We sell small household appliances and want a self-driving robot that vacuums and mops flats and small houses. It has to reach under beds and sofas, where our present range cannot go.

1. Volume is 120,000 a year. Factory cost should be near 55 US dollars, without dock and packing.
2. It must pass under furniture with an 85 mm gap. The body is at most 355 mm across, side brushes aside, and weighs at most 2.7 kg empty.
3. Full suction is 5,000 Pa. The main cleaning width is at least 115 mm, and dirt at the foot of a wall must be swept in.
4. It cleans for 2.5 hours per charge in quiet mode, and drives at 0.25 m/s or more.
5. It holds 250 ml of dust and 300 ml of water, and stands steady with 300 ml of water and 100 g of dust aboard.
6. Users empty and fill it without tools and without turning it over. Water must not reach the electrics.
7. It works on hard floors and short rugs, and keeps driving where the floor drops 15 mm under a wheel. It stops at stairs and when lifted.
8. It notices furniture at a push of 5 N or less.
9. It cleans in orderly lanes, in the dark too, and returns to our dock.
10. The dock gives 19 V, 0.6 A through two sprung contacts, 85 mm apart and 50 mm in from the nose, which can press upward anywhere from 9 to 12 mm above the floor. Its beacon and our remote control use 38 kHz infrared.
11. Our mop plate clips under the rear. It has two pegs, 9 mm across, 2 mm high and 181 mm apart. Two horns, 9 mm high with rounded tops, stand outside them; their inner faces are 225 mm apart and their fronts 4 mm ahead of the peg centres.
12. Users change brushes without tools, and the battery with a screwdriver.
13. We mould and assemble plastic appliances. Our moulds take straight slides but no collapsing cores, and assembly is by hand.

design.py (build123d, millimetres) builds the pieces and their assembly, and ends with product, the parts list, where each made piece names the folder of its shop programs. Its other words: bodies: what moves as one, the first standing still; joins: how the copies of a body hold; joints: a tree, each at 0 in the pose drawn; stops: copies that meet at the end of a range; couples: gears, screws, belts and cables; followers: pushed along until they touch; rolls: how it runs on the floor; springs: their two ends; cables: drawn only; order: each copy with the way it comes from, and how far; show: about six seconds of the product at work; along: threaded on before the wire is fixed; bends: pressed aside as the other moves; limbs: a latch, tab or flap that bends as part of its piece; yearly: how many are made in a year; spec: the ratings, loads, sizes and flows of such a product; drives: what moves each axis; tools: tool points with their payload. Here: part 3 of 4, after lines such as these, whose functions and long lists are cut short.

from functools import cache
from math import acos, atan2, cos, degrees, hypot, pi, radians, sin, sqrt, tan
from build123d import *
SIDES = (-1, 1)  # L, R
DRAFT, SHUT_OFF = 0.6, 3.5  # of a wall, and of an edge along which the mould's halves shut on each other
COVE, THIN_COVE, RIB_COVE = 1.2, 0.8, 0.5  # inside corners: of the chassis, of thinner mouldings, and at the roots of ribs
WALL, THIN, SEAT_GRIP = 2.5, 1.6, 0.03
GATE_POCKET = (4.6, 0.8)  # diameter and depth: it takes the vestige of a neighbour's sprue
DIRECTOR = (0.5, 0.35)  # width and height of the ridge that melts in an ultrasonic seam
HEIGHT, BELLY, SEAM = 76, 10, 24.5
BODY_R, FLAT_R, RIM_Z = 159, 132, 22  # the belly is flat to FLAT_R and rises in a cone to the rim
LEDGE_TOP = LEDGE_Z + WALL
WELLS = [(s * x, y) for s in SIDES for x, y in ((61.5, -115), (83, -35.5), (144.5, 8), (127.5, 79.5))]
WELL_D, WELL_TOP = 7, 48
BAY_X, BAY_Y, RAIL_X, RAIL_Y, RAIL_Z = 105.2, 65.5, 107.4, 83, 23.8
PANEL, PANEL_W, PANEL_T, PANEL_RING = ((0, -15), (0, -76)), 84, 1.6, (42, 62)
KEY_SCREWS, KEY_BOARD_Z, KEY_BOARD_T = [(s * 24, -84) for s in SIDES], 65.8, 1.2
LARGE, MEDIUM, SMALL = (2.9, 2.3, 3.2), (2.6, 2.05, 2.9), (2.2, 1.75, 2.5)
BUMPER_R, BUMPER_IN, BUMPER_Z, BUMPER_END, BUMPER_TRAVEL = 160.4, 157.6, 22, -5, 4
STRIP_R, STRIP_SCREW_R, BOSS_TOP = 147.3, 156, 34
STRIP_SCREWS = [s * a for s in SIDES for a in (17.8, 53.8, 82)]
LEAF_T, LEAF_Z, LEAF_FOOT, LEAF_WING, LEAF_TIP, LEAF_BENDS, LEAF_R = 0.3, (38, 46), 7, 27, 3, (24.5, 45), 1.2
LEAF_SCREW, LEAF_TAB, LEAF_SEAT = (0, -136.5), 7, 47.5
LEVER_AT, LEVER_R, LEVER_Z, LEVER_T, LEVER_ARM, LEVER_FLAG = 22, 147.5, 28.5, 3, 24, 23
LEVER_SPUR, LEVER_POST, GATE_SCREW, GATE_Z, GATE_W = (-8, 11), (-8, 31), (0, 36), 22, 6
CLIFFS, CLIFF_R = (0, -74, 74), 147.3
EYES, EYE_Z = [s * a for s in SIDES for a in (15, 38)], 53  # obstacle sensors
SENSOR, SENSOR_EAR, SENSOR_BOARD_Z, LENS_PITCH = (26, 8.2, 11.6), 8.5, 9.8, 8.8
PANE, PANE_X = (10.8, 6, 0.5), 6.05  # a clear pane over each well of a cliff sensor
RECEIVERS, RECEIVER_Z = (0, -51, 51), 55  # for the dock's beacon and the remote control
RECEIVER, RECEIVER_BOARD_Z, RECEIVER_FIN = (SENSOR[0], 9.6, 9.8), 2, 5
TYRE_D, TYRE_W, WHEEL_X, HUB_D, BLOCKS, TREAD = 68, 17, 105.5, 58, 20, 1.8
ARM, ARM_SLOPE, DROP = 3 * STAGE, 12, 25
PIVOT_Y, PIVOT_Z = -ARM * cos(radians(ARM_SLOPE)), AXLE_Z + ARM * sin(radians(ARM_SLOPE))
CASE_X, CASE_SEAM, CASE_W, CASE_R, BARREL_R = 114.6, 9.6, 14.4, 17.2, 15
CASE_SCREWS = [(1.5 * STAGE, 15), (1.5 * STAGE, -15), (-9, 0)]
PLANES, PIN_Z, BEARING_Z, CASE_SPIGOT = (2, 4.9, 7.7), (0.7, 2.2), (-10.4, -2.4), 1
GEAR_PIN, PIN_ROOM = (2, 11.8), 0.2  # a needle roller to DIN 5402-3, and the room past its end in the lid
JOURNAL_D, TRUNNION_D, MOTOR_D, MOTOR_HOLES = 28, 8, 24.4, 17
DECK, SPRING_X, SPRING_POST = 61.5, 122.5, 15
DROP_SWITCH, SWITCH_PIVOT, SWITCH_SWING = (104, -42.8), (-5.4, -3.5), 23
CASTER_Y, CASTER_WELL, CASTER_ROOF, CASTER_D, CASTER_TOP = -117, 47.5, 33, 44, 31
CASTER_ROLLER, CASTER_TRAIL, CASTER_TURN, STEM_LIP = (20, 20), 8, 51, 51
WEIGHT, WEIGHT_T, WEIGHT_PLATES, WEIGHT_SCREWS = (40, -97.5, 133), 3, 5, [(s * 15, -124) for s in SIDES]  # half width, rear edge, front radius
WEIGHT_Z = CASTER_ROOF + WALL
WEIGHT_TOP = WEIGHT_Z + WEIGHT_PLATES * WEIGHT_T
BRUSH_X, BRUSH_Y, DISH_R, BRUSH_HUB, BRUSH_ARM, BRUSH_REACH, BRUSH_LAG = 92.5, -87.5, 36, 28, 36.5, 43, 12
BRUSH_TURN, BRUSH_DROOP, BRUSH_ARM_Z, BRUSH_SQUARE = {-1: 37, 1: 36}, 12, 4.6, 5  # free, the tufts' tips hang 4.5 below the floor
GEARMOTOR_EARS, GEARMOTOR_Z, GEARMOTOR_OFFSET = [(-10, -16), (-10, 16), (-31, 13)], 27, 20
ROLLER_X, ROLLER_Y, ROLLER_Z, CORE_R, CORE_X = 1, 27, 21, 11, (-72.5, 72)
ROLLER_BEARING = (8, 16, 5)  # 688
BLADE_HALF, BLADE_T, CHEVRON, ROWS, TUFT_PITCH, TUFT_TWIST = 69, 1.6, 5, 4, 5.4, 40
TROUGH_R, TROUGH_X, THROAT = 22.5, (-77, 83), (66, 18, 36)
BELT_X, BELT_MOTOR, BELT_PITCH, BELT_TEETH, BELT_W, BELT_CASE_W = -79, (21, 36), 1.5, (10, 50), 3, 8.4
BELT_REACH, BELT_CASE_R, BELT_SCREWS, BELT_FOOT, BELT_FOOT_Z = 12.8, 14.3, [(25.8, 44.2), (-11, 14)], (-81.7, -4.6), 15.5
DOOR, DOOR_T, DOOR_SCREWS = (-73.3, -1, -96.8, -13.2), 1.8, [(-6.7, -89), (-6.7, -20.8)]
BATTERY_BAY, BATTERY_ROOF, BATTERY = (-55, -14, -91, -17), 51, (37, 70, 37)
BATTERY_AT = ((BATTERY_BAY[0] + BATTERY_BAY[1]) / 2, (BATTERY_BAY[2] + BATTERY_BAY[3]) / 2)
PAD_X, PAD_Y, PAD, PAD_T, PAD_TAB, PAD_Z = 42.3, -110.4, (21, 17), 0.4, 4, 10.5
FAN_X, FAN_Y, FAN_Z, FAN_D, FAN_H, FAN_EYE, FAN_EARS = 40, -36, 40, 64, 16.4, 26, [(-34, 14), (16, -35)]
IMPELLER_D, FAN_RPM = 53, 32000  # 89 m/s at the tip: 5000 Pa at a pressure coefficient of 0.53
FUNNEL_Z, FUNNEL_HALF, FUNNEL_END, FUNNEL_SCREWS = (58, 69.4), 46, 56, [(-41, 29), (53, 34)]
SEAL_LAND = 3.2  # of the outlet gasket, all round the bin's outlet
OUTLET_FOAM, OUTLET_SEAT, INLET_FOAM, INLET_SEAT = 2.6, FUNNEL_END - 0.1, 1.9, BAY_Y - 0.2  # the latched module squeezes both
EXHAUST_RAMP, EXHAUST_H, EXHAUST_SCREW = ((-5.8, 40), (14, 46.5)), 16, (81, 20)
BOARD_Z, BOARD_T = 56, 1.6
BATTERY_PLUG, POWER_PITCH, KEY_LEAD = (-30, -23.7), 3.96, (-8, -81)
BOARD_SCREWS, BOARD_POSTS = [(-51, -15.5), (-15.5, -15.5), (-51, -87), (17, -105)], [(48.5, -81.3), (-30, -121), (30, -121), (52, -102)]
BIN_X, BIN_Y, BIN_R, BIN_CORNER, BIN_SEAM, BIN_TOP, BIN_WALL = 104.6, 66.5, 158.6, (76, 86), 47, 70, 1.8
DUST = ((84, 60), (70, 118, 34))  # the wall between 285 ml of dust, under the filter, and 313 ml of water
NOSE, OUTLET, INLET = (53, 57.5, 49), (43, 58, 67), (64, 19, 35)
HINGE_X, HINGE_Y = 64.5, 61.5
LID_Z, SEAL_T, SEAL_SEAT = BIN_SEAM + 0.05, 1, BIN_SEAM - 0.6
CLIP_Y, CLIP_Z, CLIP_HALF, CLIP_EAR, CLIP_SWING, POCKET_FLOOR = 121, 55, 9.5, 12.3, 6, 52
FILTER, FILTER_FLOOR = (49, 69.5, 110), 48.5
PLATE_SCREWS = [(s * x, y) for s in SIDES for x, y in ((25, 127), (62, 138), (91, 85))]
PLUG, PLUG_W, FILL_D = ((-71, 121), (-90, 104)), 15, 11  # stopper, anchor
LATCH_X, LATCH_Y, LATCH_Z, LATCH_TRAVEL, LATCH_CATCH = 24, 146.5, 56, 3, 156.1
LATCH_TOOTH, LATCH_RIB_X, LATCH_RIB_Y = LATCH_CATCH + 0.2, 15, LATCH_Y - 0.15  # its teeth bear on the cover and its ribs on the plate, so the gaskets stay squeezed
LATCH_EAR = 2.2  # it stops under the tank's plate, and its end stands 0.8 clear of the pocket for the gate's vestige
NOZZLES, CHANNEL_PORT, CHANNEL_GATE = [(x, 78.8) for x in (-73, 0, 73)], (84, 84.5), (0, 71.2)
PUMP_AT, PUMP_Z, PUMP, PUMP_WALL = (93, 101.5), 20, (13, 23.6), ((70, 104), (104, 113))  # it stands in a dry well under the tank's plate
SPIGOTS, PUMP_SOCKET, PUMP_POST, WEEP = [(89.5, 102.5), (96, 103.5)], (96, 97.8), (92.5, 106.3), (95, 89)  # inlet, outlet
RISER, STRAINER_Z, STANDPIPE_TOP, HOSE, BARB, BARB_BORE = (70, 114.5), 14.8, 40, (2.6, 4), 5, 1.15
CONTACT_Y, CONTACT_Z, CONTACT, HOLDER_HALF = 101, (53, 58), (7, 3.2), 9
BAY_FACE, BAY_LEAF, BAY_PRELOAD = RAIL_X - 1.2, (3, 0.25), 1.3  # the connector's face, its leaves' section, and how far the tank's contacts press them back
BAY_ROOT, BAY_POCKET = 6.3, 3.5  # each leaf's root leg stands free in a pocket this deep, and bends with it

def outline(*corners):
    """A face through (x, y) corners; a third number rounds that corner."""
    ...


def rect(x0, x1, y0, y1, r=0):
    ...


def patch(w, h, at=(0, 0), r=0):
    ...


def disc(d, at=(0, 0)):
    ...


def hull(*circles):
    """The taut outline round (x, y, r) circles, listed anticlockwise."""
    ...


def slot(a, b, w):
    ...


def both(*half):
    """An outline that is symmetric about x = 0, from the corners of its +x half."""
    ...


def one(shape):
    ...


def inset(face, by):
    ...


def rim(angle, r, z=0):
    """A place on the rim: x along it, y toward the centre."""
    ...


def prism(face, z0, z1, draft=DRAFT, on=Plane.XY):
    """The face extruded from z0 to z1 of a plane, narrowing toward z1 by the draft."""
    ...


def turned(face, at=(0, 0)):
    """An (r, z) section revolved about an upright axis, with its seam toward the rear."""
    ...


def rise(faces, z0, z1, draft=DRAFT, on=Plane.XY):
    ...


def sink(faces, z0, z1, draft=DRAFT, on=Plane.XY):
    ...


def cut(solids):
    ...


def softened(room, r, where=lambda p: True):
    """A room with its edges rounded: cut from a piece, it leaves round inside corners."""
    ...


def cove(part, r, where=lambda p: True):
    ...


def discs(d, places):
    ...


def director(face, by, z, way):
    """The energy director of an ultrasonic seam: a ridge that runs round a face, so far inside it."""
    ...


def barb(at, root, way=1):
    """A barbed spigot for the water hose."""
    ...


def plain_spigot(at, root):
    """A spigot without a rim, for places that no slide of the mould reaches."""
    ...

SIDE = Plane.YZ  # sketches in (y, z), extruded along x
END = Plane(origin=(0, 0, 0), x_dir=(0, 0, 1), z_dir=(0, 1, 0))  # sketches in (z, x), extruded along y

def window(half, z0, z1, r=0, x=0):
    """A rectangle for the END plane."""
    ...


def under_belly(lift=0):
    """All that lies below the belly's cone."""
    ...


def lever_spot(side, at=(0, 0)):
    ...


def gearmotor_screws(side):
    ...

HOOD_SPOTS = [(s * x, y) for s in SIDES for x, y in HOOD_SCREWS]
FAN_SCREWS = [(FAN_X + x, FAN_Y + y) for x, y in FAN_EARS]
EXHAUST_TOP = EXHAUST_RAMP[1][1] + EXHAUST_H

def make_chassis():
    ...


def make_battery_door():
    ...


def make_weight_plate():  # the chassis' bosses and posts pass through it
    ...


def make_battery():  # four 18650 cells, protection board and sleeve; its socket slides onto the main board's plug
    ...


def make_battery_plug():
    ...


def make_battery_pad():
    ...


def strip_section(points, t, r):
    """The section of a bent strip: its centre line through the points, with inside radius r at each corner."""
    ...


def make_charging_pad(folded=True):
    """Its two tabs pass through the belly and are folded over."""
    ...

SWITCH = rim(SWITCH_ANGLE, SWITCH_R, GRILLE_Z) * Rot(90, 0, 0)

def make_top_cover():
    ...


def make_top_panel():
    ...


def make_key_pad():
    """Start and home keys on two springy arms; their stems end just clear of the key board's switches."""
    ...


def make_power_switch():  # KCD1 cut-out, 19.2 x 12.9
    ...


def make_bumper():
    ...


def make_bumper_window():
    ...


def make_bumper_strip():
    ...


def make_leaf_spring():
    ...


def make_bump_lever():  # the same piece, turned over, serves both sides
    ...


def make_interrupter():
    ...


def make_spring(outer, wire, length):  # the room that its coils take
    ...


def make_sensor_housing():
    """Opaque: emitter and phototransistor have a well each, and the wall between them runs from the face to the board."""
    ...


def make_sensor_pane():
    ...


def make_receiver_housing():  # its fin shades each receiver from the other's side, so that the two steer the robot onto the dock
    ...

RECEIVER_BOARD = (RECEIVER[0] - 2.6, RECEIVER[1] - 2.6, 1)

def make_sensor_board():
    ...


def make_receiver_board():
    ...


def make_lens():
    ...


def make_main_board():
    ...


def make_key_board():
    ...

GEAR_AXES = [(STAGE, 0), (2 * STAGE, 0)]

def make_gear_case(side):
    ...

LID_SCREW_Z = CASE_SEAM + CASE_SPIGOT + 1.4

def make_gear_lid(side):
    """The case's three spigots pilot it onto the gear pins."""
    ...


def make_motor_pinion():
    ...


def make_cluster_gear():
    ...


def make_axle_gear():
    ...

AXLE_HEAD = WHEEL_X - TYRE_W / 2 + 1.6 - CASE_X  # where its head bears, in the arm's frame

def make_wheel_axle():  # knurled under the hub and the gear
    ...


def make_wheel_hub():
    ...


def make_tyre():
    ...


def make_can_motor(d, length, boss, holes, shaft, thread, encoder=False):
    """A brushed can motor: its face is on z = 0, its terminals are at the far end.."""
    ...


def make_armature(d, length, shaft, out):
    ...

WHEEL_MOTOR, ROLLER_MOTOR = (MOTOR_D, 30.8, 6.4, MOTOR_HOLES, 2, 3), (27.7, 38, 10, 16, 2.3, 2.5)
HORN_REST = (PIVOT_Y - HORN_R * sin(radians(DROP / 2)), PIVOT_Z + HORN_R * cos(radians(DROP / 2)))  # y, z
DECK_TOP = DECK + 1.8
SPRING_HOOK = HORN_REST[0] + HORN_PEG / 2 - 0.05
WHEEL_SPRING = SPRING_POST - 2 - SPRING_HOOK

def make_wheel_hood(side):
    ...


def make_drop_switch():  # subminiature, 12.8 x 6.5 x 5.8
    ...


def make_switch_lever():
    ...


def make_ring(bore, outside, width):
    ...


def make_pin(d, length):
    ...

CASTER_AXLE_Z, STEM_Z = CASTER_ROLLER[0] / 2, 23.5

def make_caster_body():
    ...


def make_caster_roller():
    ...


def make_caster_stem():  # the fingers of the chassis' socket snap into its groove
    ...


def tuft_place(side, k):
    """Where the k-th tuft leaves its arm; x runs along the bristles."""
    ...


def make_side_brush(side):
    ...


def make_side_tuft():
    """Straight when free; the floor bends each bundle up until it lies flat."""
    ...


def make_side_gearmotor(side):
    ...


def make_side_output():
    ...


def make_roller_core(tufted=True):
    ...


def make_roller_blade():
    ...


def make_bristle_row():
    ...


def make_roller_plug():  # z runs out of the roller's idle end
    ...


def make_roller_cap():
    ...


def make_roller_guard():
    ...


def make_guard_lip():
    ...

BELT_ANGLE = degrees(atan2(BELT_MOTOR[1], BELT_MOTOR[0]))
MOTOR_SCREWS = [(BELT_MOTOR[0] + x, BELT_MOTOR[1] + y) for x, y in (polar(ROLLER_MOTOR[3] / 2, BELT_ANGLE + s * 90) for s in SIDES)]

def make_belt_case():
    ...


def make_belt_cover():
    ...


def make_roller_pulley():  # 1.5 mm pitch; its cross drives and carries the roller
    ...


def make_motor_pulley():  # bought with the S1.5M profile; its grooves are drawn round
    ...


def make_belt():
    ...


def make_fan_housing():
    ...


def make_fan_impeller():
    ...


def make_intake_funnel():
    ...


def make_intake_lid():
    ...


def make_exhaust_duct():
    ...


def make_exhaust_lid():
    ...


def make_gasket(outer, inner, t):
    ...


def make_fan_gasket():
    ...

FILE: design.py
def make_outlet_gasket():
    return make_gasket(window(OUTLET[0] + SEAL_LAND, OUTLET[1] - SEAL_LAND, BIN_TOP, 2), window(*OUTLET, 1), OUTLET_FOAM)


def make_inlet_gasket():
    return make_gasket(window(THROAT[0] + 3.4, THROAT[1] - 3.2, THROAT[2] + 3.4, 3), window(THROAT[0], THROAT[1], THROAT[2], 2), INLET_FOAM)


# ---------------------------------------------------------------- rear module
def bin_plan():
    return one(both((BIN_CORNER[0], BIN_Y), (BIN_X, BIN_CORNER[1]), (BIN_X, 170)) & disc(2 * BIN_R))


def dust_plan(grow=0):
    (x0, y0), (x1, y1, r) = DUST
    return both((x0 + 2.4 + grow, y0 - 10), (x1 + 0.8 * grow, y1 + grow, r + grow))


def lid_plan():
    return one(inset(bin_plan(), 0.2) & dust_plan(-0.2))


def tank_plan():
    return one(inset(bin_plan(), 0.2) - dust_plan(0.1))


def pump_wall(w):
    return slot(*PUMP_WALL, w)


def channel_cover_plan(gap=0):
    plan = outline((-80, 68.6, 3), (83, 68.6, 3), (83, 78, 4), (88.6, 83, 4), (86, 90.3, 4), (62, 90.3, 8), (53, 84.5, 8), (-80, 84.5, 3))
    return inset(plan, -gap) if gap else plan


def channel_tabs(gap=0):
    return [patch(9 + 2 * gap, 2.4 + 2 * gap, (x, y)) for x, y in ((-62, 84.5), (-16, 84.5), (25, 84.5), (70, 90.3))]


def channel_seam():
    """The weld runs close round the water channel."""
    return outline((-78, 73.9, 4), (77, 73.9, 4), (87.6, 83.6, 3), (85, 88.8, 3), (65, 88.8, 8), (56, 83.3, 8), (-78, 83.3, 4))


PUMP_TOP, SHELF_Z = PUMP_Z + PUMP[1], BIN_SEAM + BIN_WALL


def hinge_bore(side, d):
    return prism(disc(d, (HINGE_Y, BIN_SEAM)), side * (HINGE_X - 8), side * (HINGE_X + 8), 0, SIDE)


@cache
def make_bin_base(drilled=True):
    plan, floor = bin_plan(), BELLY + 3
    channel = prism(channel_cover_plan(1.6), 0, floor + 0.6, 0)
    walls = [prism(dust_plan(1.7), BIN_SEAM + 1, BELLY, -0.5) - prism(dust_plan(-1.4), BIN_SEAM + 2, BELLY - 1, 0.5), prism(pump_wall(1.6), BIN_SEAM + 1, BELLY, -0.5)]
    rooms = prism(inset(plan, BIN_WALL + 0.1), BIN_SEAM + 1, BELLY + 2, 0.5) - under_belly(2.1) - (channel & prism(dust_plan(), 0, BIN_SEAM, 0)) - walls
    with BuildPart() as base:
        rise(plan, RAIL_Z + 1.5, BIN_SEAM, 0.5)
        rise(plan, RAIL_Z + 1.5, BELLY, 0.5)
        rise(both((101, BIN_Y - 0.3, 2), (BIN_X - 0.3, 96)), BELLY, BELLY + 2, 0)
        rise([rect(s * (BIN_X - 1), s * (RAIL_X - 0.3), BIN_CORNER[1] + 1, 114, 0.8) for s in SIDES], RAIL_Z, RAIL_Z + 3, 0)
        cut([softened(room, THIN_COVE, lambda p: p.Z < BIN_SEAM) - channel for room in rooms.solids()])
        cut(under_belly() & turned(rect(FLAT_R - 1, 170, 0, 30)))
        sink(dust_plan(-0.05), SEAL_SEAT, BIN_SEAM + 1, 0)
        # slots for the mop holder, the finger groove, and the water channel under its cover
        sink([slot((s * 90.5, 60), (s * 90.5, 70.5), 9.6) for s in SIDES], 9, BELLY + 2.1, 0)
        cut(turned(outline((152, 17), (154.2, 17), (154.2, 20.4), (152, 19.5))) & prism(rect(-27, 27, 100, 170), 0, 30, 0))
        sink([channel_cover_plan(0.15), *channel_tabs(0.15)], 9, BELLY + 1.2, 0)
        sink([slot(NOZZLES[0], NOZZLES[2], 2), slot(NOZZLES[2], CHANNEL_PORT, 2)], 9, BELLY + 2.2, 0)
        sink(disc(GATE_POCKET[0], CHANNEL_GATE), BELLY + 1.2, BELLY + 1.2 + GATE_POCKET[1], 10)
        # pump seat, standpipe and weep hole; dirt inlet and hinge knuckles
        add(prism(disc(PUMP[0] + 3, PUMP_AT), BELLY, PUMP_Z + 5) - under_belly(1))
        cut(prism(disc(PUMP[0] - 3, PUMP_AT), PUMP_Z + 1, BELLY) - under_belly(2.2))
        sink(disc(PUMP[0] + 0.1, PUMP_AT), PUMP_Z + 6, PUMP_Z, 0)
        x, y = CHANNEL_PORT
        add(prism(slot((x - 5, y - 1.2), (x, y), 4.6) - dust_plan(0.5), STANDPIPE_TOP, floor, -0.5))
        plain_spigot(CHANNEL_PORT, STANDPIPE_TOP)
        sink(slot((x - 2.4, y - 0.6), (x, y), 2.5), BELLY, STANDPIPE_TOP - 2.5, 0.5)
        sink(disc(BARB_BORE, CHANNEL_PORT), STANDPIPE_TOP + BARB, STANDPIPE_TOP - 3, 0.5)
        sink(disc(1.5, WEEP), BELLY, floor, 0)
        sink(window(*INLET, 2), BIN_Y - 1, BIN_Y + 4, 0, END)
        for s in SIDES:
            rise(one(disc(7, (HINGE_Y, BIN_SEAM)) + outline((HINGE_Y, BIN_SEAM - 3.5), (BIN_Y + 1, BIN_SEAM - 4.2), (BIN_Y + 1, SEAL_SEAT), (HINGE_Y, SEAL_SEAT))), s * (HINGE_X - 4.2), s * (HINGE_X + 4.2), 0, SIDE)
        if drilled:
            cut([hinge_bore(s, 2) for s in SIDES])
    return base.part


def make_channel_cover():
    with BuildPart() as cover:
        rise([channel_cover_plan(), *channel_tabs()], BELLY, BELLY + 1.2, 0)
        rise(discs(4, NOZZLES), BELLY + 0.5, BELLY - 0.5, 10)
        rise([patch(5, 3.6, (x, 70.8), 1) for x in (-76, -23, 27, 77)], BELLY + 0.5, BELLY - 0.3, 0)
        rise(one(channel_seam() - inset(channel_seam(), 1.2)), BELLY + 0.5, BELLY - 0.3, 0)  # the welding horn bears on it
        add(director(channel_seam(), 0.6, BELLY + 1.2, 1))
        rise(disc(2.4, CHANNEL_GATE), BELLY + 1, BELLY + 1.2 + DIRECTOR[1], 5)  # the sprue's pad
        sink(discs(1, NOZZLES), 9, 12, 0)
    return cover.part


TANK_TOP = BIN_TOP - BIN_WALL
LATCH_FLOOR = LATCH_Z - LATCH_TRAVEL
LATCH_SPRING_Y, LATCH_SPRING = 151.3, BIN_TOP - 1.6 - LATCH_FLOOR


def finger_pocket(grow=0):
    return one(disc(27 + 2 * grow, (0, 121.5)) & rect(-20, 20, 112, 140))


def latch_pocket(grow=0):
    return both((LATCH_X + 3 + grow, LATCH_Y - 0.2 - grow), (LATCH_X + 3 + grow, 151.6 + grow), (LATCH_X + 0.2 + grow, 151.6 + grow), (LATCH_X + 0.2 + grow, 170))


def plug_plan(grow=0, notch=0):
    """Round at the anchor; square at the stopper, where a fingernail lifts it."""
    way, r = Vector(*PLUG[0]) - Vector(*PLUG[1]), PLUG_W / 2 + grow
    return Plane((*PLUG[1], 0), x_dir=way, z_dir=(0, 0, 1)) * outline((-r, -r, r - 0.1), (way.length + r + notch, -r, 2), (way.length + r + notch, r, 2), (-r, r, r - 0.1))


def beside_pump_wall(by, side):
    """All that lies further than so much behind (1) or ahead of (-1) the pump's wall."""
    way = Vector(*PUMP_WALL[1]) - Vector(*PUMP_WALL[0])
    return Plane((*PUMP_WALL[0], 0), x_dir=way, z_dir=(0, 0, 1)) * rect(-20, 60, side * by, side * 60)


def shelf_plan():
    """A dry step, sunk into the water beside the pump's well; the riser passes through its floor."""
    return outline((64, 100), (88, 100), (88, 109), (74, 119.5), (64, 119.5))


def behind_shelf_edge():
    """All that lies behind the shelf's open side, whose cheeks lean out over the pump's well."""
    return prism(beside_pump_wall(-0.9, 1), BIN_SEAM - 1, BIN_TOP, -SHUT_OFF)


def holder_notch():
    """Across the module's side, in (y, z); it widens toward the seam."""
    top = CONTACT_Z[1] + 5
    half = lambda z: HOLDER_HALF + ((BIN_SEAM + top) / 2 - z) * tan(radians(SHUT_OFF))
    return both((half(BIN_SEAM - 2), BIN_SEAM - 2), (half(top), top))


@cache
def make_tank_top():
    plan = tank_plan()
    shelf = prism(inset(shelf_plan(), -1.7), TANK_TOP, BIN_SEAM - 1, 0.5) & behind_shelf_edge()
    blocks = [prism(latch_pocket(1.7), TANK_TOP, LATCH_FLOOR - 1.7), prism(finger_pocket(1.6), TANK_TOP, POCKET_FLOOR - 1.6), prism(pump_wall(2), TANK_TOP, BIN_SEAM - 1, 0.5), shelf]
    rooms = prism(inset(plan, 1.6), BIN_SEAM - 0.5, TANK_TOP - BIN_WALL, 0.5) - blocks
    well = outline((60, 80), (86.3, 80), (86.3, 83), (90.7, 90), (110, 90), (110, 120), (60, 120)) & beside_pump_wall(1.2, -1)
    with BuildPart() as tank:
        rise(plan, BIN_SEAM, TANK_TOP, 0.5)
        cut([softened(room, THIN_COVE, lambda p: p.Z > BIN_SEAM and not (LATCH_X < abs(p.X) < LATCH_X + 5 and p.Y > LATCH_Y)) for room in rooms.solids()])
        rise(discs(5, PLATE_SCREWS), TANK_TOP - 1, TANK_TOP - 9)
        rise(disc(FILL_D + 3.2, PLUG[0]), TANK_TOP - 1, TANK_TOP - 5)
        cove(tank, THIN_COVE, lambda p: abs(p.Z - TANK_TOP + BIN_WALL) < 0.01 and p.Y < LATCH_Y)
        lugs = [rim(180 + a, BIN_R - BIN_WALL) for a in (-36, -18, 18, 36)]  # they locate it in the base for welding
        rise([p * rect(-0.8, 0.8, -0.9, 2.2) for p in lugs], TANK_TOP - 1, BIN_SEAM)
        rise([p * rect(-0.58, 0.58, 0.25, 1.9) for p in lugs], BIN_SEAM + 0.1, BIN_SEAM - 1.6, 0)
        add([director(plan, 0.8, BIN_SEAM, -1), prism(pump_wall(DIRECTOR[0]) & inset(plan, 0.7), BIN_SEAM, BIN_SEAM - DIRECTOR[1], 30)])
        # the pump's well is open to the plate, and the water leaves the tank by a moulded riser
        sink(well & inset(plan, 2.2), TANK_TOP, TANK_TOP - BIN_WALL - 0.1, 0)
        cut(softened(prism(shelf_plan() & inset(plan, 2.2), TANK_TOP, SHELF_Z), THIN_COVE, lambda p: p.Z < TANK_TOP - 1))
        plain_spigot(RISER, SHELF_Z)
        barb(RISER, BIN_SEAM, -1)
        sink(disc(BARB_BORE, RISER), SHELF_Z + BARB, BIN_SEAM + 0.7, 0.5)
        sink(disc(BARB_BORE, RISER), BIN_SEAM - BARB, BIN_SEAM + 0.9, 0.5)
        cut(softened(prism(latch_pocket(), LATCH_FLOOR, TANK_TOP + 1, -0.5), RIB_COVE, lambda p: p.Z < TANK_TOP and p.Y < BIN_R))
        cut(softened(prism(finger_pocket(), TANK_TOP + 1, POCKET_FLOOR), THIN_COVE, lambda p: p.Z < POCKET_FLOOR + 1))
        rise(disc(3, (0, LATCH_SPRING_Y)), LATCH_FLOOR - 0.1, LATCH_FLOOR + 3, 3)
        sink(discs(SMALL[1], PLATE_SCREWS), TANK_TOP, TANK_TOP - 7.6)
        sink([disc(FILL_D, PLUG[0]), disc(3.4, PLUG[1])], TANK_TOP, TANK_TOP - 6)
        sink(Pos(CONTACT_Y, 0) * holder_notch(), BIN_X - 2.8, BIN_X + 1, 0, SIDE)
    return tank.part


def make_tank_plate():
    with BuildPart() as plate:
        rise(inset(tank_plan(), 0.2), TANK_TOP, BIN_TOP, 0)
        ledges = [rect(s * (CLIP_HALF + 0.6), s * 20, CLIP_Y + 1, 140) for s in SIDES]  # the lid's clip catches under them
        sink([one(finger_pocket() - ledges), rect(-LATCH_X - 0.2, LATCH_X + 0.2, LATCH_Y - 0.2, 170, 3.7), plug_plan(0.3, notch=4)], TANK_TOP, BIN_TOP, 0)
        cut(prism(outline((CLIP_Y, TANK_TOP + 0.6), (CLIP_Y + 1, TANK_TOP + 0.6), (CLIP_Y + 1.8, BIN_TOP), (CLIP_Y, BIN_TOP)), -13, 13, 0, SIDE))  # lead-in for the clip
        rise(disc(2.6, PUMP_POST), PUMP_TOP + 0.1, TANK_TOP + 0.1, -0.5)  # holds the pump in its seat
        sink(discs(SMALL[2], PLATE_SCREWS), TANK_TOP, BIN_TOP, 0)
        sink(discs(4.5, PLATE_SCREWS), BIN_TOP, BIN_TOP - 1.05, 45)
    return plate.part


def make_fill_plug():
    """A stopper on a strap; its anchor is pierced as the tank's vent."""
    with BuildPart() as plug:
        rise(plug_plan(), TANK_TOP, BIN_TOP, 0)
        rise(disc(FILL_D + 0.7, PLUG[0]), TANK_TOP, TANK_TOP - 4.5, 2)
        rise(disc(3.7, PLUG[1]), TANK_TOP, TANK_TOP - BIN_WALL, 0)
        rise(disc(4.2, PLUG[1]), TANK_TOP - BIN_WALL, TANK_TOP - 4, 12)
        sink(disc(FILL_D - 3.4, PLUG[0]), TANK_TOP - 5, TANK_TOP, 0)
        sink(disc(1.3, PLUG[1]), TANK_TOP - 5, BIN_TOP, 0)
    return plug.part


def make_latch():
    plan = one(rect(-LATCH_X, LATCH_X, LATCH_Y, 170, 3.5) & disc(2 * BIN_R - 0.6))
    thumb = lambda t, r=LATCH_CATCH: one(rect(-15 - t, 15 + t, LATCH_Y + 5, 170) - disc(2 * (r - t)))  # set back over a ledge that the thumb presses down
    with BuildPart() as latch:
        rise(plan, LATCH_Z + 0.3, BIN_TOP, 0.5)
        rise(plan, LATCH_Z + 0.3, LATCH_Z, 45)  # it clears the pocket's cove
        rise([rect(s * (LATCH_X - 1), s * (LATCH_X + LATCH_EAR), LATCH_Y + 0.1, 151.3) for s in SIDES], LATCH_Z + 0.3, TANK_TOP, 0.5)
        rib = outline((LATCH_RIB_Y, LATCH_Z + 0.5), (LATCH_Y + 0.3, LATCH_Z + 0.3), (LATCH_Y + 0.3, BIN_TOP), (LATCH_RIB_Y, BIN_TOP - 0.6))
        add([prism(rib, s * LATCH_RIB_X - 1, s * LATCH_RIB_X + 1, 0, SIDE) for s in SIDES])
        cut(softened(prism(inset(plan, 1.5) - thumb(1.5), LATCH_Z, BIN_TOP - 1.6), RIB_COVE, lambda p: p.Z > LATCH_Z + 1))
        rise(disc(3, (0, LATCH_SPRING_Y)), BIN_TOP - 1, BIN_TOP - 5, 3)
        for s in SIDES:  # the teeth ramp under the cover's rim and catch behind it
            add(prism(outline((148.5, BIN_TOP - 0.1), (157, BIN_TOP - 0.1), (157, BIN_TOP + 2.2), (153.8, BIN_TOP + 2.2)), s * 1, s * 14.2, 0, SIDE))
        cut(softened(prism(thumb(0, LATCH_TOOTH), LATCH_Z + 2, BIN_TOP + 3, -0.5), THIN_COVE, lambda p: p.Z < BIN_TOP and p.Y < BIN_R))
    return latch.part


def filter_plan(grow=0):
    x, y0, y1 = FILTER
    return rect(-x - grow, x + grow, y0 - grow, y1 + grow, 3 + grow)


def grips(grow=0):
    return [rect(s * (FILTER[0] - 1), s * (62.5 + grow), 76 - grow, 103 + grow, 1) for s in SIDES]

@cache
def make_dust_lid(drilled=True):
    plan, z0 = lid_plan(), LID_Z
    nose = rect(-NOSE[0], NOSE[0], NOSE[1], BIN_Y + 1.5, 2.5)
    tunnel = prism(rect(-OUTLET[0] - 1.6, OUTLET[0] + 1.6, 50, 72), BIN_TOP, OUTLET[1] - 1.6)
    rooms = [prism(inset(plan, 1.6), z0 - 0.1, TANK_TOP, 0.5) - prism(filter_plan(2.4), TANK_TOP + 1, z0 - 1, 0.5) - [prism(g, BIN_TOP, 62.4) for g in grips(1.6)],
             prism(rect(1.7 - NOSE[0], NOSE[0] - 1.7, NOSE[1] + 1.7, BIN_Y, 1), NOSE[2] - 0.1, TANK_TOP, 0.5) - tunnel]
    with BuildPart() as lid:
        rise(plan, z0, BIN_TOP, 0.5)
        rise(one(nose + rect(-NOSE[0], NOSE[0], BIN_Y - 2, BIN_Y + 1.5)), NOSE[2], BIN_TOP, 0.5)
        cut([softened(room, THIN_COVE, lambda p: p.Z > NOSE[2]) for room in rooms])
        # filter well with its grid, and the divided air outlet
        cut(softened(prism(filter_plan(), FILTER_FLOOR, BIN_TOP + 1, -0.5), THIN_COVE, lambda p: p.Z < BIN_TOP))
        sink(filter_plan(1.4), BIN_TOP + 1, BIN_TOP - 1.6, 0)
        sink([patch(13.8, 17, (15.6 * i, 89.75 + 9.4 * j), 1) for i in (-2.5, -1.5, -0.5, 0.5, 1.5, 2.5) for j in SIDES], z0 - 1, FILTER_FLOOR + 1, 0)
        cut([softened(prism(rect(s * (FILTER[0] + 1.9), s * 62.5, 76, 103, 1), BIN_TOP + 1, 64), THIN_COVE, lambda p: p.Z < BIN_TOP) for s in SIDES])
        sink([rect(s * FILTER[0], s * 55, 76, 103) for s in SIDES], BIN_TOP + 1, BIN_TOP - 1.6, 0)
        sink([rect(OUTLET[1], OUTLET[2], s * 0.7, s * OUTLET[0], 0.8) for s in SIDES], NOSE[1] - 1, FILTER[1] + 1, DRAFT, END)
        # the clip, a springy arm with a finger bar and two ears, and the hinge cheeks
        y, z, top = CLIP_Y, CLIP_Z, BIN_TOP - 0.5
        arm = outline((116.5, z - 1.5), (y + 1.35, z - 1.5, 1), (y + 1.6, top - 1), (y + 0.25, top - 1), (y, z, 0.6), (116.5, z))
        add(prism(arm, -10, 10, 0, SIDE) & prism(rect(-6.5, 6.5, 110, 130), BIN_TOP, 50, 1))
        rise(rect(y + 0.6, y + 3.2, top - 2.6, top, 1), -CLIP_HALF, CLIP_HALF, 0, SIDE)
        rise(outline((y + 0.6, TANK_TOP - 2.6), (y + 1.2, TANK_TOP - 2.6), (y + 1.9, TANK_TOP - 0.6), (y + 1.9, TANK_TOP - 0.05), (y + 0.6, TANK_TOP - 0.05)), -CLIP_EAR, CLIP_EAR, 0, SIDE)
        cheek = one(hull((HINGE_Y, BIN_SEAM, 4), (BIN_Y - 1.3, 54.5, 1.2)) + rect(BIN_Y - 2.5, BIN_Y + 1, BIN_SEAM + 0.5, 55.7))
        for x in (s * HINGE_X + t * 5.45 for s in SIDES for t in SIDES):
            add([prism(cheek, x - 2, x + 2, 0, SIDE) & prism(rect(x - 1.05, x + 1.05, 50, 70), z0 + 0.65, z) for z in (40, 60)])
        if drilled:
            cut([hinge_bore(s, 2.2) for s in SIDES])
    return lid.part


def make_lid_gasket():
    return make_gasket(lid_plan(), inset(lid_plan(), 2), SEAL_T)


FILTER_STACK = (0.3, 2, 7)  # mesh, sponge, pleated filter
PLEATS_Z = FILTER_FLOOR + FILTER_STACK[0] + 0.7 * FILTER_STACK[1]  # the cover's legs press its frame into the sponge


def make_filter_cover():
    z = BIN_TOP - 1.6
    with BuildPart() as cover:
        rise([filter_plan(1.2), *[rect(s * 40, s * 56, 77, 102, 2) for s in SIDES]], z, BIN_TOP, 0)
        rise(one(filter_plan(-1) - filter_plan(-2.2)), z + 0.1, z - 1.4, 0)
        rise([patch(1.5, 12, (s * (FILTER[0] - 1.8), 90)) for s in SIDES], z + 0.1, PLEATS_Z + FILTER_STACK[2])
    return cover.part


def make_filter_gasket():  # squeezed 0.5 of its 1.7 in the well, it seals the cover and holds it
    return make_gasket(filter_plan(0.7), filter_plan(-1), 1.4)


def make_filter_layer(t, gap=0.2):  # it clears the cove round the well's floor
    with BuildPart() as layer:
        rise(filter_plan(-gap), 0, t, 0)
    return layer.part


def make_pleated_filter():
    x, y0, y1 = FILTER
    h, pleats = FILTER_STACK[2], 24
    zigzag = [(1.5 - x + (2 * x - 3) * k / (2 * pleats), 0.3 + (h - 1.6) * (k % 2)) for k in range(2 * pleats + 1)]
    with BuildPart() as pack:
        rise(one(filter_plan(-0.05) - filter_plan(-2.2)), 0, h, 0)
        rise(outline(*zigzag, *[(a, b + 1) for a, b in zigzag[::-1]]), -y0 - 1.5, -y1 + 1.5, 0, Plane.XZ)
    return pack.part


def make_dust_flap():  # stuck along its top edge, it bends open at about 130 Pa
    with BuildPart() as flap:
        rise(window(INLET[0] + 2, -24, 0, 2), 0, 0.1, 0)
    return flap.part


def make_pump():  # its valves and motor are left out
    with BuildPart() as pump:
        rise(disc(PUMP[0], PUMP_AT), PUMP_Z, PUMP_TOP, 0)
        rise(patch(4.4, 3, PUMP_SOCKET), PUMP_TOP - 1, PUMP_TOP + 4, 0)
        for at in SPIGOTS:
            barb(at, PUMP_TOP)
        sink(discs(BARB_BORE, SPIGOTS), PUMP_TOP + BARB, PUMP_TOP - 2, 0)
    return pump.part


def make_hose(start, end):  # a half circle between the roots of two spigots
    a, b = (Vector(*p) + Vector(0, 0, 0.2) for p in (start, end))
    c, d = (Vector(p.X, p.Y, max(start[2], end[2]) + BARB) for p in (a, b))
    with BuildPart() as hose:
        with BuildLine() as way:
            Line(a, c)
            ThreePointArc(c, (c + d) / 2 + Vector(0, 0, (d - c).length / 2), d)
            Line(d, b)
        with BuildSketch(Plane(a)):
            Circle(HOSE[1] / 2)
            Circle(HOSE[0] / 2, mode=Mode.SUBTRACT)
        sweep(path=way.line)
    return hose.part


def make_strainer():
    with BuildPart() as strainer:
        rise(disc(7), 0, 4, 0)
        barb((0, 0), 4)
        sink(disc(BARB_BORE), 4 + BARB, 0, 0)
    return strainer.part


def make_contact_holder():
    """z points out of the module's side."""
    top = CONTACT_Z[1] + 5
    with BuildPart() as holder:
        rise(holder_notch() & rect(-20, 20, BIN_SEAM, top), -1.6, 0, 0)  # its sides lean
        sink(rect(-6.4, 6.4, CONTACT_Z[0] - 3.4, top - 1.6), 0.1, -0.25, 0)
        sink([patch(1.1, CONTACT[1] + 0.2, (s * (CONTACT[0] / 2 + 0.1), z)) for s in SIDES for z in CONTACT_Z], 0, -2, 0)
    return holder.part


def make_tank_contact():
    x, t = CONTACT[0] / 2, PAD_T
    with BuildPart() as contact:
        rise(strip_section([(-x, 4), (-x, t / 2), (x, t / 2), (x, 4)], t, t), -CONTACT[1] / 2, CONTACT[1] / 2, 0, Plane.XZ)
    return contact.part


def make_bay_connector():  # its grooves straddle the bay wall
    (w, t), z0, z1 = BAY_LEAF, CONTACT_Z[0] - 4, CONTACT_Z[1] + 4
    with BuildPart() as connector:
        rise([rect(BAY_FACE, RAIL_X + 5, -7, 7), rect(BAY_FACE, RAIL_X + 0.15, -9, 9), rect(RAIL_X + WALL - 0.15, RAIL_X + 3.6, -9, 8.4)], z0, z1, 0)
        sink([rect(-5, BAY_ROOT + t, z - w / 2 - 0.2, z + w / 2 + 0.2) for z in CONTACT_Z], BAY_FACE, BAY_FACE + BAY_POCKET, 0, SIDE)
        cut([Pos(0, 0, z) * make_bay_contact() for z in CONTACT_Z])
    return connector.part


def make_bay_contact():  # a leaf that is moulded into the connector, drawn free; it trails as the module slides in
    w, t = BAY_LEAF
    crest = BIN_X - 0.1 - BAY_PRELOAD + t / 2
    with BuildPart() as leaf:
        rise(strip_section([(BAY_FACE + BAY_POCKET + 2, BAY_ROOT), (BAY_FACE - 0.6, BAY_ROOT), (crest, -2), (crest + 0.8, -3.5)], t, 0.4), -w / 2, w / 2, 0)
    return leaf.part


# ---------------------------------------------------------------- screws
def make_screw(d, length, head, height, point=True):
    """A pan head with a cross recess; the shank points to -z."""
    tip = [(0.1 * d, -length), (d / 2, 0.8 * d - length)] if point else [(0.38 * d, -length), (d / 2, 0.3 - length)]
    with BuildPart() as screw:
        add(turned(outline((0, -length), *tip, (d / 2, 0), (head / 2, 0), (head / 2, height, 0.45 * height), (0, height))))
        sink([patch(1.05 * d, 0.24 * d), patch(0.24 * d, 1.05 * d)], height, 0.4 * height, 0)
    return screw.part


def make_countersunk_screw(d, length):
    with BuildPart() as screw:
        add(turned(outline((0, -length), (0.1 * d, -length), (d / 2, 0.8 * d - length), (d / 2, -d / 2), (d, 0), (0, 0))))
        sink([patch(1.05 * d, 0.24 * d), patch(0.24 * d, 1.05 * d)], 0, -0.9, 0)
    return screw.part


# ---------------------------------------------------------------- where the pieces lie
def arm(side):
    slope = radians(ARM_SLOPE)
    return Plane((side * CASE_X, PIVOT_Y, PIVOT_Z), x_dir=(0, cos(slope), -sin(slope)), z_dir=(1, 0, 0)).location


def in_arm(side, x, z, y=0):
    """A place in a wheel arm, with z outboard on both sides."""
    return arm(side) * Rot(0 if side > 0 else 180, 0, 0) * Pos(x, y, z)


def lever(side):
    return rim(side * LEVER_AT, LEVER_R, LEVER_Z) * Rot(0, 0 if side > 0 else 180, 0)


def brush(side):
    return Pos(side * BRUSH_X, BRUSH_Y) * Rot(0, 0, BRUSH_TURN[side])


def drop_switch(side):
    return Pos(side * DROP_SWITCH[0], DROP_SWITCH[1], DECK_TOP + 2.9) * Rot(0, 0 if side > 0 else 180, 0)


def xyz(place, *at):
    return [round(v, 3) for v in (place * Pos(*at)).position]


def heading(place, *way):
    return [round(b - a, 4) for a, b in zip(place.position, (place * Pos(*way)).position)]


UPTURNED, REARWARD, SIDEWAYS = Rot(180, 0, 0), Rot(-90, 0, 0), Rot(0, 90, 0)
ROLLER_TURN, EYE_R, LEVER_SPRING = 2, 148.3, LEVER_POST[1] - LEVER_SPUR[1] - 3.35
SENSORS = [rim(a, CLIFF_R, LEDGE_TOP - SENSOR_EAR) for a in CLIFFS] + [rim(a, EYE_R, EYE_Z) * REARWARD for a in EYES]
RECEIVER_PLACES = [rim(a, EYE_R, RECEIVER_Z) * REARWARD for a in RECEIVERS]
RECEIVER_BOARDS = [p * Pos(0, 0, RECEIVER_BOARD_Z + RECEIVER_BOARD[2]) * UPTURNED for p in RECEIVER_PLACES]
CASTER = Pos(0, CASTER_Y) * Rot(0, 0, CASTER_TURN)
ROLLER = Pos(0, ROLLER_Y, ROLLER_Z) * Rot(ROLLER_TURN, 0, 0)
BELT = Plane((BELT_X, ROLLER_Y, ROLLER_Z), x_dir=(0, -1, 0), z_dir=(-1, 0, 0)).location
BELT_DRIVE = BELT * Pos(*BELT_MOTOR) * Rot(0, 0, BELT_ANGLE)
HOLDER = Plane((BIN_X - 0.25, CONTACT_Y, 0), x_dir=(0, 1, 0), z_dir=(1, 0, 0)).location

if __name__ == "__main__":
    large, medium = make_screw(2.9, 9.5, 5.5, 2.4), make_screw(2.6, 8, 4.9, 2.15)
    small, long_screw, flanged = make_screw(2.2, 6.5, 4.2, 1.83), make_screw(2.2, 9.5, 4.2, 1.83), make_screw(2.2, 6.5, 6.4, 1.7)
    m3, m2_5, sunk = make_screw(3, 5, 5.6, 2.4, point=False), make_screw(2.5, 5, 5, 2.1, point=False), make_countersunk_screw(2.2, 8)
    housing, sensor_board, lens, pad = make_sensor_housing(), make_sensor_board(), make_lens(), make_charging_pad()
    pane, receiver, receiver_board, weight, wide_head = make_sensor_pane(), make_receiver_housing(), make_receiver_board(), make_weight_plate(), make_screw(2.6, 8, 8.5, 2)
    bump_lever, interrupter, lever_spring = make_bump_lever(), make_interrupter(), make_spring(3.5, 0.3, LEVER_SPRING)
    wheel_motor, wheel_armature = make_can_motor(*WHEEL_MOTOR, encoder=True), make_armature(*WHEEL_MOTOR[:2], WHEEL_MOTOR[4], 5.4)
    pinion, cluster, axle_gear, axle, pin = make_motor_pinion(), make_cluster_gear(), make_axle_gear(), make_wheel_axle(), make_pin(*GEAR_PIN)
    hub, tyre, inner_ring, outer_ring = make_wheel_hub(), make_tyre(), make_ring(4, 5.6, 4), make_ring(5.9, 9, 4)
    wheel_spring, switch, switch_lever = make_spring(6.5, 0.8, WHEEL_SPRING), make_drop_switch(), make_switch_lever()
    tuft, output, blade, bristles, contact = make_side_tuft(), make_side_output(), make_roller_blade(), make_bristle_row(), make_tank_contact()
    bay_contact, hinge_pin = make_bay_contact(), make_pin(2, 12)
    assembly = Compound(children=[
        Pos() * make_chassis(),  # Chassis-1
        Pos() * make_top_cover(),  # Top cover-1
        Pos(0, 0, HEIGHT - PANEL_T) * make_top_panel(),  # Top panel-1
        Pos() * make_key_pad(),  # Key pad-1
        Pos(0, 0, KEY_BOARD_Z) * make_key_board(),  # Key board-1
        SWITCH * make_power_switch(),  # Power switch-1
        Pos(0, 0, BOARD_Z) * make_main_board(),  # Main board-1
        Pos(*BATTERY_PLUG, BOARD_Z) * make_battery_plug(),  # Battery plug-1
        Pos(*BATTERY_AT, BELLY + DOOR_T) * make_battery(),  # Battery-1
        Pos(BATTERY_AT[0], BATTERY_AT[1] - 5, BATTERY_ROOF - 3) * make_battery_pad(),  # Battery pad-1
        Pos() * make_battery_door(),  # Battery door-1
        *[Pos(s * PAD_X, PAD_Y, PAD_Z) * pad for s in SIDES],  # Charging pad
        *[Pos(0, 0, WEIGHT_Z + k * WEIGHT_T) * weight for k in range(WEIGHT_PLATES)],  # Counterweight plate
        *[p * housing for p in SENSORS],  # Sensor housing
        *[p * Pos(s * PANE_X, 0) * pane for p in SENSORS[:len(CLIFFS)] for s in SIDES],  # Sensor pane
        *[p * Pos(0, 0, SENSOR_BOARD_Z) * sensor_board for p in SENSORS],  # Sensor board
        *[p * Pos(-LENS_PITCH / 2, 0, SENSOR_BOARD_Z) * UPTURNED * lens for p in SENSORS],  # Infrared emitter
        *[p * Pos(LENS_PITCH / 2, 0, SENSOR_BOARD_Z) * UPTURNED * lens for p in SENSORS],  # Phototransistor
        *[p * receiver for p in RECEIVER_PLACES],  # Receiver housing
        *[p * receiver_board for p in RECEIVER_BOARDS],  # Receiver board
        Pos() * make_bumper(),  # Bumper-1
        Pos() * make_bumper_window(),  # Bumper window-1
        Pos() * make_bumper_strip(),  # Bumper strip-1
        Pos() * make_leaf_spring(),  # Leaf spring-1
        *[lever(s) * bump_lever for s in SIDES],  # Bump lever
        *[lever(s) * Pos(LEVER_SPUR[0], LEVER_SPUR[1] + 2) * REARWARD * lever_spring for s in SIDES],  # Lever spring
        *[rim(s * LEVER_AT, LEVER_R, GATE_Z) * Pos(*GATE_SCREW) * interrupter for s in SIDES],  # Interrupter
        arm(-1) * make_gear_case(-1),  # Gear case L-1
        arm(1) * make_gear_case(1),  # Gear case R-1
        arm(-1) * make_gear_lid(-1),  # Gear lid L-1
        arm(1) * make_gear_lid(1),  # Gear lid R-1
        Pos() * make_wheel_hood(-1),  # Wheel hood L-1
        Pos() * make_wheel_hood(1),  # Wheel hood R-1
        *[in_arm(s, 0, 0) * Rot(0, 0, 0 if s > 0 else 180) * wheel_motor for s in SIDES],  # Wheel motor
        *[in_arm(s, 0, 0) * wheel_armature for s in SIDES],  # Wheel armature
        *[in_arm(s, 0, PLANES[0] - 0.2) * pinion for s in SIDES],  # Motor pinion
        *[in_arm(s, x, z) * cluster for s in SIDES for (x, _), z in zip(GEAR_AXES, PLANES)],  # Cluster gear
        *[in_arm(s, x, z) * pin for s in SIDES for (x, _), z in zip(GEAR_AXES, PIN_Z)],  # Gear pin
        *[in_arm(s, ARM, PLANES[2]) * axle_gear for s in SIDES],  # Axle gear
        *[in_arm(s, ARM, AXLE_HEAD) * axle for s in SIDES],  # Wheel axle
        *[in_arm(s, ARM, z) * inner_ring for s in SIDES for z in BEARING_Z],  # Axle bearing inner
        *[in_arm(s, ARM, z) * outer_ring for s in SIDES for z in BEARING_Z],  # Axle bearing outer
        *[in_arm(s, ARM, WHEEL_X - CASE_X) * Rot(0, 0, s * ARM_SLOPE) * hub for s in SIDES],  # Wheel hub
        *[in_arm(s, ARM, WHEEL_X - CASE_X) * Rot(0, 0, s * ARM_SLOPE) * tyre for s in SIDES],  # Tyre
        *[Pos(s * SPRING_X, SPRING_HOOK, HORN_REST[1]) * REARWARD * wheel_spring for s in SIDES],  # Wheel spring
        *[drop_switch(s) * switch for s in SIDES],  # Drop switch
        *[drop_switch(s) * switch_lever for s in SIDES],  # Switch lever
        CASTER * make_caster_body(),  # Caster body-1
        CASTER * Pos(0, CASTER_TRAIL, CASTER_AXLE_Z) * SIDEWAYS * make_caster_roller(),  # Caster roller-1
        CASTER * Pos(-14, CASTER_TRAIL, CASTER_AXLE_Z) * SIDEWAYS * make_pin(3, 28),  # Caster pin-1
        Pos(0, CASTER_Y, STEM_Z - 0.1) * make_caster_stem(),  # Caster stem-1
        Pos(-BRUSH_X, BRUSH_Y) * make_side_gearmotor(-1),  # Side gearmotor L-1
        Pos(BRUSH_X, BRUSH_Y) * make_side_gearmotor(1),  # Side gearmotor R-1
        brush(-1) * output,  # Side output L-1
        brush(1) * output,  # Side output R-1
        brush(-1) * make_side_brush(-1),  # Side brush L-1
        brush(1) * make_side_brush(1),  # Side brush R-1
        *[brush(s) * tuft_place(s, k) * tuft for s in SIDES for k in range(3)],  # Side tuft
        ROLLER * make_roller_core(),  # Roller core-1
        *[ROLLER * Rot(360 / ROWS * k, 0, 0) * blade for k in range(ROWS)],  # Roller blade
        *[ROLLER * Rot(360 / ROWS * k, 0, 0) * bristles for k in range(ROWS)],  # Bristle row
        ROLLER * Pos(CORE_X[1], 0) * SIDEWAYS * make_roller_plug(),  # Roller plug-1
        Pos(CORE_X[1] + 1.8, ROLLER_Y, ROLLER_Z) * SIDEWAYS * make_roller_cap(),  # Roller cap-1
        Pos() * make_roller_guard(),  # Roller guard-1
        Pos() * make_guard_lip(),  # Guard lip-1
        BELT * make_belt_case(),  # Belt case-1
        BELT * Pos(0, 0, BELT_CASE_W) * make_belt_cover(),  # Belt cover-1
        BELT * Rot(0, 0, -ROLLER_TURN) * make_roller_pulley(),  # Roller pulley-1
        BELT * Pos(0, 0, THIN - ROLLER_BEARING[2]) * make_ring(ROLLER_BEARING[0], 10.4, ROLLER_BEARING[2]),  # Roller bearing inner-1
        BELT * Pos(0, 0, THIN - ROLLER_BEARING[2]) * make_ring(10.8, *ROLLER_BEARING[1:]),  # Roller bearing outer-1
        BELT * make_belt(),  # Belt-1
        BELT_DRIVE * make_motor_pulley(),  # Motor pulley-1
        BELT_DRIVE * make_can_motor(*ROLLER_MOTOR),  # Roller motor-1
        BELT_DRIVE * make_armature(*ROLLER_MOTOR[:2], ROLLER_MOTOR[4], 7.8),  # Roller armature-1
        Pos(FAN_X, FAN_Y, FAN_Z) * make_fan_housing(),  # Fan housing-1
        Pos(FAN_X, FAN_Y, FAN_Z) * make_fan_impeller(),  # Fan impeller-1
        Pos(FAN_X, FAN_Y, FAN_Z + FAN_H) * make_fan_gasket(),  # Fan gasket-1
        Pos() * make_intake_funnel(),  # Intake funnel-1
        Pos() * make_intake_lid(),  # Intake lid-1
        Pos() * make_exhaust_duct(),  # Exhaust duct-1
        Pos() * make_exhaust_lid(),  # Exhaust lid-1
        Pos(0, OUTLET_SEAT) * END.location * make_outlet_gasket(),  # Outlet gasket-1
        Pos(0, INLET_SEAT) * END.location * make_inlet_gasket(),  # Inlet gasket-1
        Pos(0, CONTACT_Y) * make_bay_connector(),  # Bay connector-1
        *[Pos(0, CONTACT_Y, z) * bay_contact for z in CONTACT_Z],  # Bay contact
        Pos() * make_bin_base(),  # Bin base-1
        Pos() * make_channel_cover(),  # Channel cover-1
        Pos() * make_tank_top(),  # Tank top-1
        Pos() * make_tank_plate(),  # Tank plate-1
        Pos() * make_fill_plug(),  # Fill plug-1
        Pos() * make_latch(),  # Latch-1
        Pos(0, LATCH_SPRING_Y, LATCH_FLOOR) * make_spring(5, 0.45, LATCH_SPRING),  # Latch spring-1
        Pos() * make_dust_lid(),  # Dust lid-1
        Pos(0, 0, LID_Z - SEAL_T) * make_lid_gasket(),  # Lid gasket-1
        *[Pos(s * HINGE_X - 6, HINGE_Y, BIN_SEAM) * SIDEWAYS * hinge_pin for s in SIDES],  # Hinge pin
        Pos(0, 0, FILTER_FLOOR) * make_filter_layer(FILTER_STACK[0], THIN_COVE),  # Filter mesh-1
        Pos(0, 0, FILTER_FLOOR + FILTER_STACK[0]) * make_filter_layer(FILTER_STACK[1]),  # Filter sponge-1
        Pos(0, 0, PLEATS_Z) * make_pleated_filter(),  # Pleated filter-1
        Pos() * make_filter_cover(),  # Filter cover-1
        Pos(0, 0, BIN_TOP - 3) * make_filter_gasket(),  # Filter gasket-1
        Pos(0, BIN_Y + BIN_WALL + 0.19, INLET[2] + 4) * Rot(0.5, 0, 0) * END.location * make_dust_flap(),  # Dust flap-1
        Pos() * make_pump(),  # Pump-1
        Pos() * make_hose((*RISER, SHELF_Z), (*SPIGOTS[0], PUMP_TOP)),  # Suction hose-1
        Pos() * make_hose((*SPIGOTS[1], PUMP_TOP), (*CHANNEL_PORT, STANDPIPE_TOP)),  # Delivery hose-1
        Pos(*RISER, STRAINER_Z + 4.2) * make_ring(*HOSE, BIN_SEAM - STRAINER_Z - 4.4),  # Dip hose-1
        Pos(*RISER, STRAINER_Z) * make_strainer(),  # Strainer-1
        HOLDER * make_contact_holder(),  # Contact holder-1
        *[HOLDER * Pos(0, z, PAD_T - 0.25) * UPTURNED * contact for z in CONTACT_Z],  # Tank contact
        *[Pos(*p, WELL_TOP) * UPTURNED * large for p in WELLS],  # Cover screw
        *[Pos(*p, PIVOT_Z + 2) * medium for p in HOOD_SPOTS],  # Hood screw
        *[Pos(*p, GEARMOTOR_Z + 2) * medium for s in SIDES for p in gearmotor_screws(s)],  # Gearmotor screw
        *[Pos(*p, FAN_Z + 1.5) * medium for p in FAN_SCREWS],  # Fan screw
        *[Pos(*p, BELLY + 2.2) * UPTURNED * medium for p in DOOR_SCREWS],  # Door screw
        *[Pos(*p, WEIGHT_TOP) * wide_head for p in WEIGHT_SCREWS],  # Counterweight screw
        Pos(*BELT_FOOT, BELT_FOOT_Z - 1.8) * UPTURNED * medium,  # Foot screw-1
        *[rim(a, STRIP_SCREW_R, BUMPER_Z - THIN - 0.1) * UPTURNED * small for a in STRIP_SCREWS],  # Strip screw
        *[Pos(*p, BOARD_Z + BOARD_T) * small for p in BOARD_SCREWS],  # Board screw
        *[Pos(*p, KEY_BOARD_Z) * UPTURNED * small for p in KEY_SCREWS],  # Key board screw
        *[Pos(*p, FUNNEL_Z[1] + 1.5) * small for p in FUNNEL_SCREWS],  # Duct screw
        Pos(*EXHAUST_SCREW, EXHAUST_TOP + 1.5) * small,  # Duct screw-3
        *[BELT * Pos(*p, BELT_CASE_W + THIN) * small for p in BELT_SCREWS],  # Belt cover screw
        *[Pos(*lever_spot(s, GATE_SCREW), GATE_Z + 1.6) * small for s in SIDES],  # Interrupter screw
        Pos(*LEAF_SCREW, LEAF_SEAT + LEAF_T) * small,  # Leaf screw-1
        *[Pos(*lever_spot(s), LEVER_Z + LEVER_T / 2 + 0.2) * flanged for s in SIDES],  # Lever screw
        *[in_arm(s, x, LID_SCREW_Z, y) * long_screw for s in SIDES for x, y in CASE_SCREWS],  # Gear case screw

        *[in_arm(s, 0, THIN, t * MOTOR_HOLES / 2) * m3 for s in SIDES for t in SIDES],  # Motor screw
        *[BELT * Pos(*p, THIN) * m2_5 for p in MOTOR_SCREWS],  # Roller motor screw
        *[Pos(*p, BIN_TOP) * sunk for p in PLATE_SCREWS],  # Plate screw
    ])


# ---------------------------------------------------------------- product
def copies(piece, count, first=1):
    return [f"{piece}-{k}" for k in range(first, first + count)]


def made(material, finish, **more):
    return {"material": material, "finish": finish, **more}


def bought(name, finish=None, grams=None, **more):
    return {"bought": name, **({"finish": finish} if finish else {}), **({"grams": grams} if grams else {}), **more}


def face_holes(holes, d, pitch):
    return [{"male": False, "d": d, "pitch": pitch, "from": [0, s * holes / 2, 0], "to": [0, s * holes / 2, -4]} for s in SIDES]


def forming(d, start, length):
    return [{"male": True, "d": d, "pitch": -1, "from": [0, 0, -start], "to": [0, 0, -length]}]


BLACK, SATIN, SMOKED, BLUE, WHITE = "#2b2e33 plastic", "#17181b plastic", "#41464b plastic", "#1e9ff0 plastic", "white plastic"
ABS, POM, STEEL = "ABS", "acetal (POM)", "cold-heading steel C10C"
WHEEL_MOTOR_NAME, ROLLER_MOTOR_NAME = "DC motor 370, 12 V 5500 rpm 2 W, with knurled shaft, Hall encoder and socket", "DC motor 385, 14.4 V 6500 rpm 8 W"
SIDE_MOTOR_NAME, FAN_NAME = "side brush gear motor {}, 14.4 V 160 rpm 1 W, spur gearbox 40:1", f"brushless suction motor with centrifugal fan and driver, 14.4 V 28 W, {FAN_RPM} rpm, 5000 Pa"
SWITCH_NAME, BAY_NAME = "subminiature lever micro switch 30 V 1 A", "leaf spring contact connector, 2 ways, 2 mm stroke, 12 V 2 A"
PIECES = {
    "Chassis": made(ABS, BLACK), "Top cover": made(ABS, "#383b40 plastic"), "Top panel": made("PC", SATIN), "Key pad": made(ABS, BLACK),
    "Battery door": made(ABS, BLACK), "Battery pad": made("foam", "black foam"), "Charging pad": made("brass C260", "nickel", set=True),
    "Main board": made("FR4", "green"), "Key board": made("FR4", "green"), "Sensor board": made("FR4", "black"), "Receiver board": made("FR4", "black"),
    "Sensor housing": made(ABS, SATIN), "Sensor pane": made("PC", "clear"), "Receiver housing": made(ABS, SATIN), "Counterweight plate": made("mild steel S235", "zinc steel"),
    "Bumper": made(ABS, BLACK), "Bumper window": made("PC", "#0c0c10 plastic"), "Bumper strip": made(ABS, BLACK),
    "Leaf spring": made("stainless spring steel 301", "stainless steel", flexible=True), "Bump lever": made(POM, SATIN), "Lever spring": made("stainless steel 304", "stainless steel"),
    **{f"{name} {mark}": made(ABS, SATIN) for name in ("Gear case", "Gear lid", "Wheel hood") for mark in "LR"},
    "Motor pinion": made("PA6", WHITE), "Cluster gear": made(POM, WHITE), "Axle gear": made("PA6", WHITE), "Wheel axle": made(STEEL, "zinc steel"),
    "Wheel hub": made(ABS, SATIN), "Tyre": made("TPE", "#46484b rubber"), "Wheel spring": made("spring steel", "steel"),
    "Caster body": made(POM, SATIN), "Caster roller": made("PA6", WHITE), "Caster stem": made(STEEL, "zinc steel"),
    "Side brush L": made("TPU", BLACK), "Side brush R": made("TPU", BLACK),
    "Roller core": made(ABS, SATIN), "Roller blade": made("TPE", "#3a3d41 rubber"), "Roller plug": made("PA6", SATIN), "Roller cap": made(POM, SATIN),
    "Roller guard": made(ABS, "#3a3e44 plastic"), "Guard lip": made("rubber NBR", "black rubber"),
    "Belt case": made(ABS, SATIN), "Belt cover": made("PA6", SATIN), "Roller pulley": made(POM, WHITE),
    **{name: made(ABS, "light grey plastic") for name in ("Intake funnel", "Intake lid", "Exhaust duct", "Exhaust lid")},
    **{name: made("foam", "black foam") for name in ("Fan gasket", "Outlet gasket", "Inlet gasket", "Lid gasket", "Filter gasket", "Filter sponge")},
    **{name: made("PC", SMOKED) for name in ("Bin base", "Channel cover", "Tank top", "Tank plate", "Dust lid", "Filter cover")},
    "Fill plug": made("silicone", BLUE), "Latch": made(ABS, BLUE), "Latch spring": made("stainless steel 304", "stainless steel"),
    "Dust flap": made("PET", "clear", flexible=True), "Contact holder": made(ABS, BLACK), "Tank contact": made("brass C260", "nickel"),
}
for name, piece in PIECES.items():
    piece["folder"] = name.lower().replace(" ", "_")
PIECES |= {
    "Battery": bought("lithium-ion pack 4S1P 18650, 14.4 V 3500 mAh, with protection board, thermistor and three-way 3.96 mm socket", "blue plastic", 210),
    "Battery plug": bought("pin header 3.96 mm, 3 ways, 7 A", "white plastic", 0.6),
    "Power switch": bought("rocker switch KCD1 250 V 6 A", "black plastic", 4),
    "Infrared emitter": bought("infrared LED 5 mm 940 nm 100 mA", "#59617a plastic", 0.3), "Phototransistor": bought("phototransistor 5 mm 940 nm with daylight filter", "#15151c plastic", 0.3),
    "Interrupter": bought("slotted optical interrupter 3.3 V with socket", "black plastic", 1.2),
    "Wheel motor": bought(WHEEL_MOTOR_NAME, "zinc steel", 42, threads=face_holes(MOTOR_HOLES, WHEEL_MOTOR[5], 0.5)), "Wheel armature": bought(WHEEL_MOTOR_NAME, "steel", 20),
    "Roller motor": bought(ROLLER_MOTOR_NAME, "zinc steel", 56, threads=face_holes(ROLLER_MOTOR[3], ROLLER_MOTOR[5], 0.45)), "Roller armature": bought(ROLLER_MOTOR_NAME, "steel", 28),
    **{f"Side gearmotor {mark}": bought(SIDE_MOTOR_NAME.format(mark), "light grey plastic", 52) for mark in "LR"},
    **{f"Side output {mark}": bought(SIDE_MOTOR_NAME.format(mark), WHITE, 2) for mark in "LR"},
    "Fan housing": bought(FAN_NAME, "black plastic", 105), "Fan impeller": bought(FAN_NAME, WHITE, 30),
    "Drop switch": bought(SWITCH_NAME, "black plastic", 0.6), "Switch lever": bought(SWITCH_NAME, "stainless steel", 0.1),
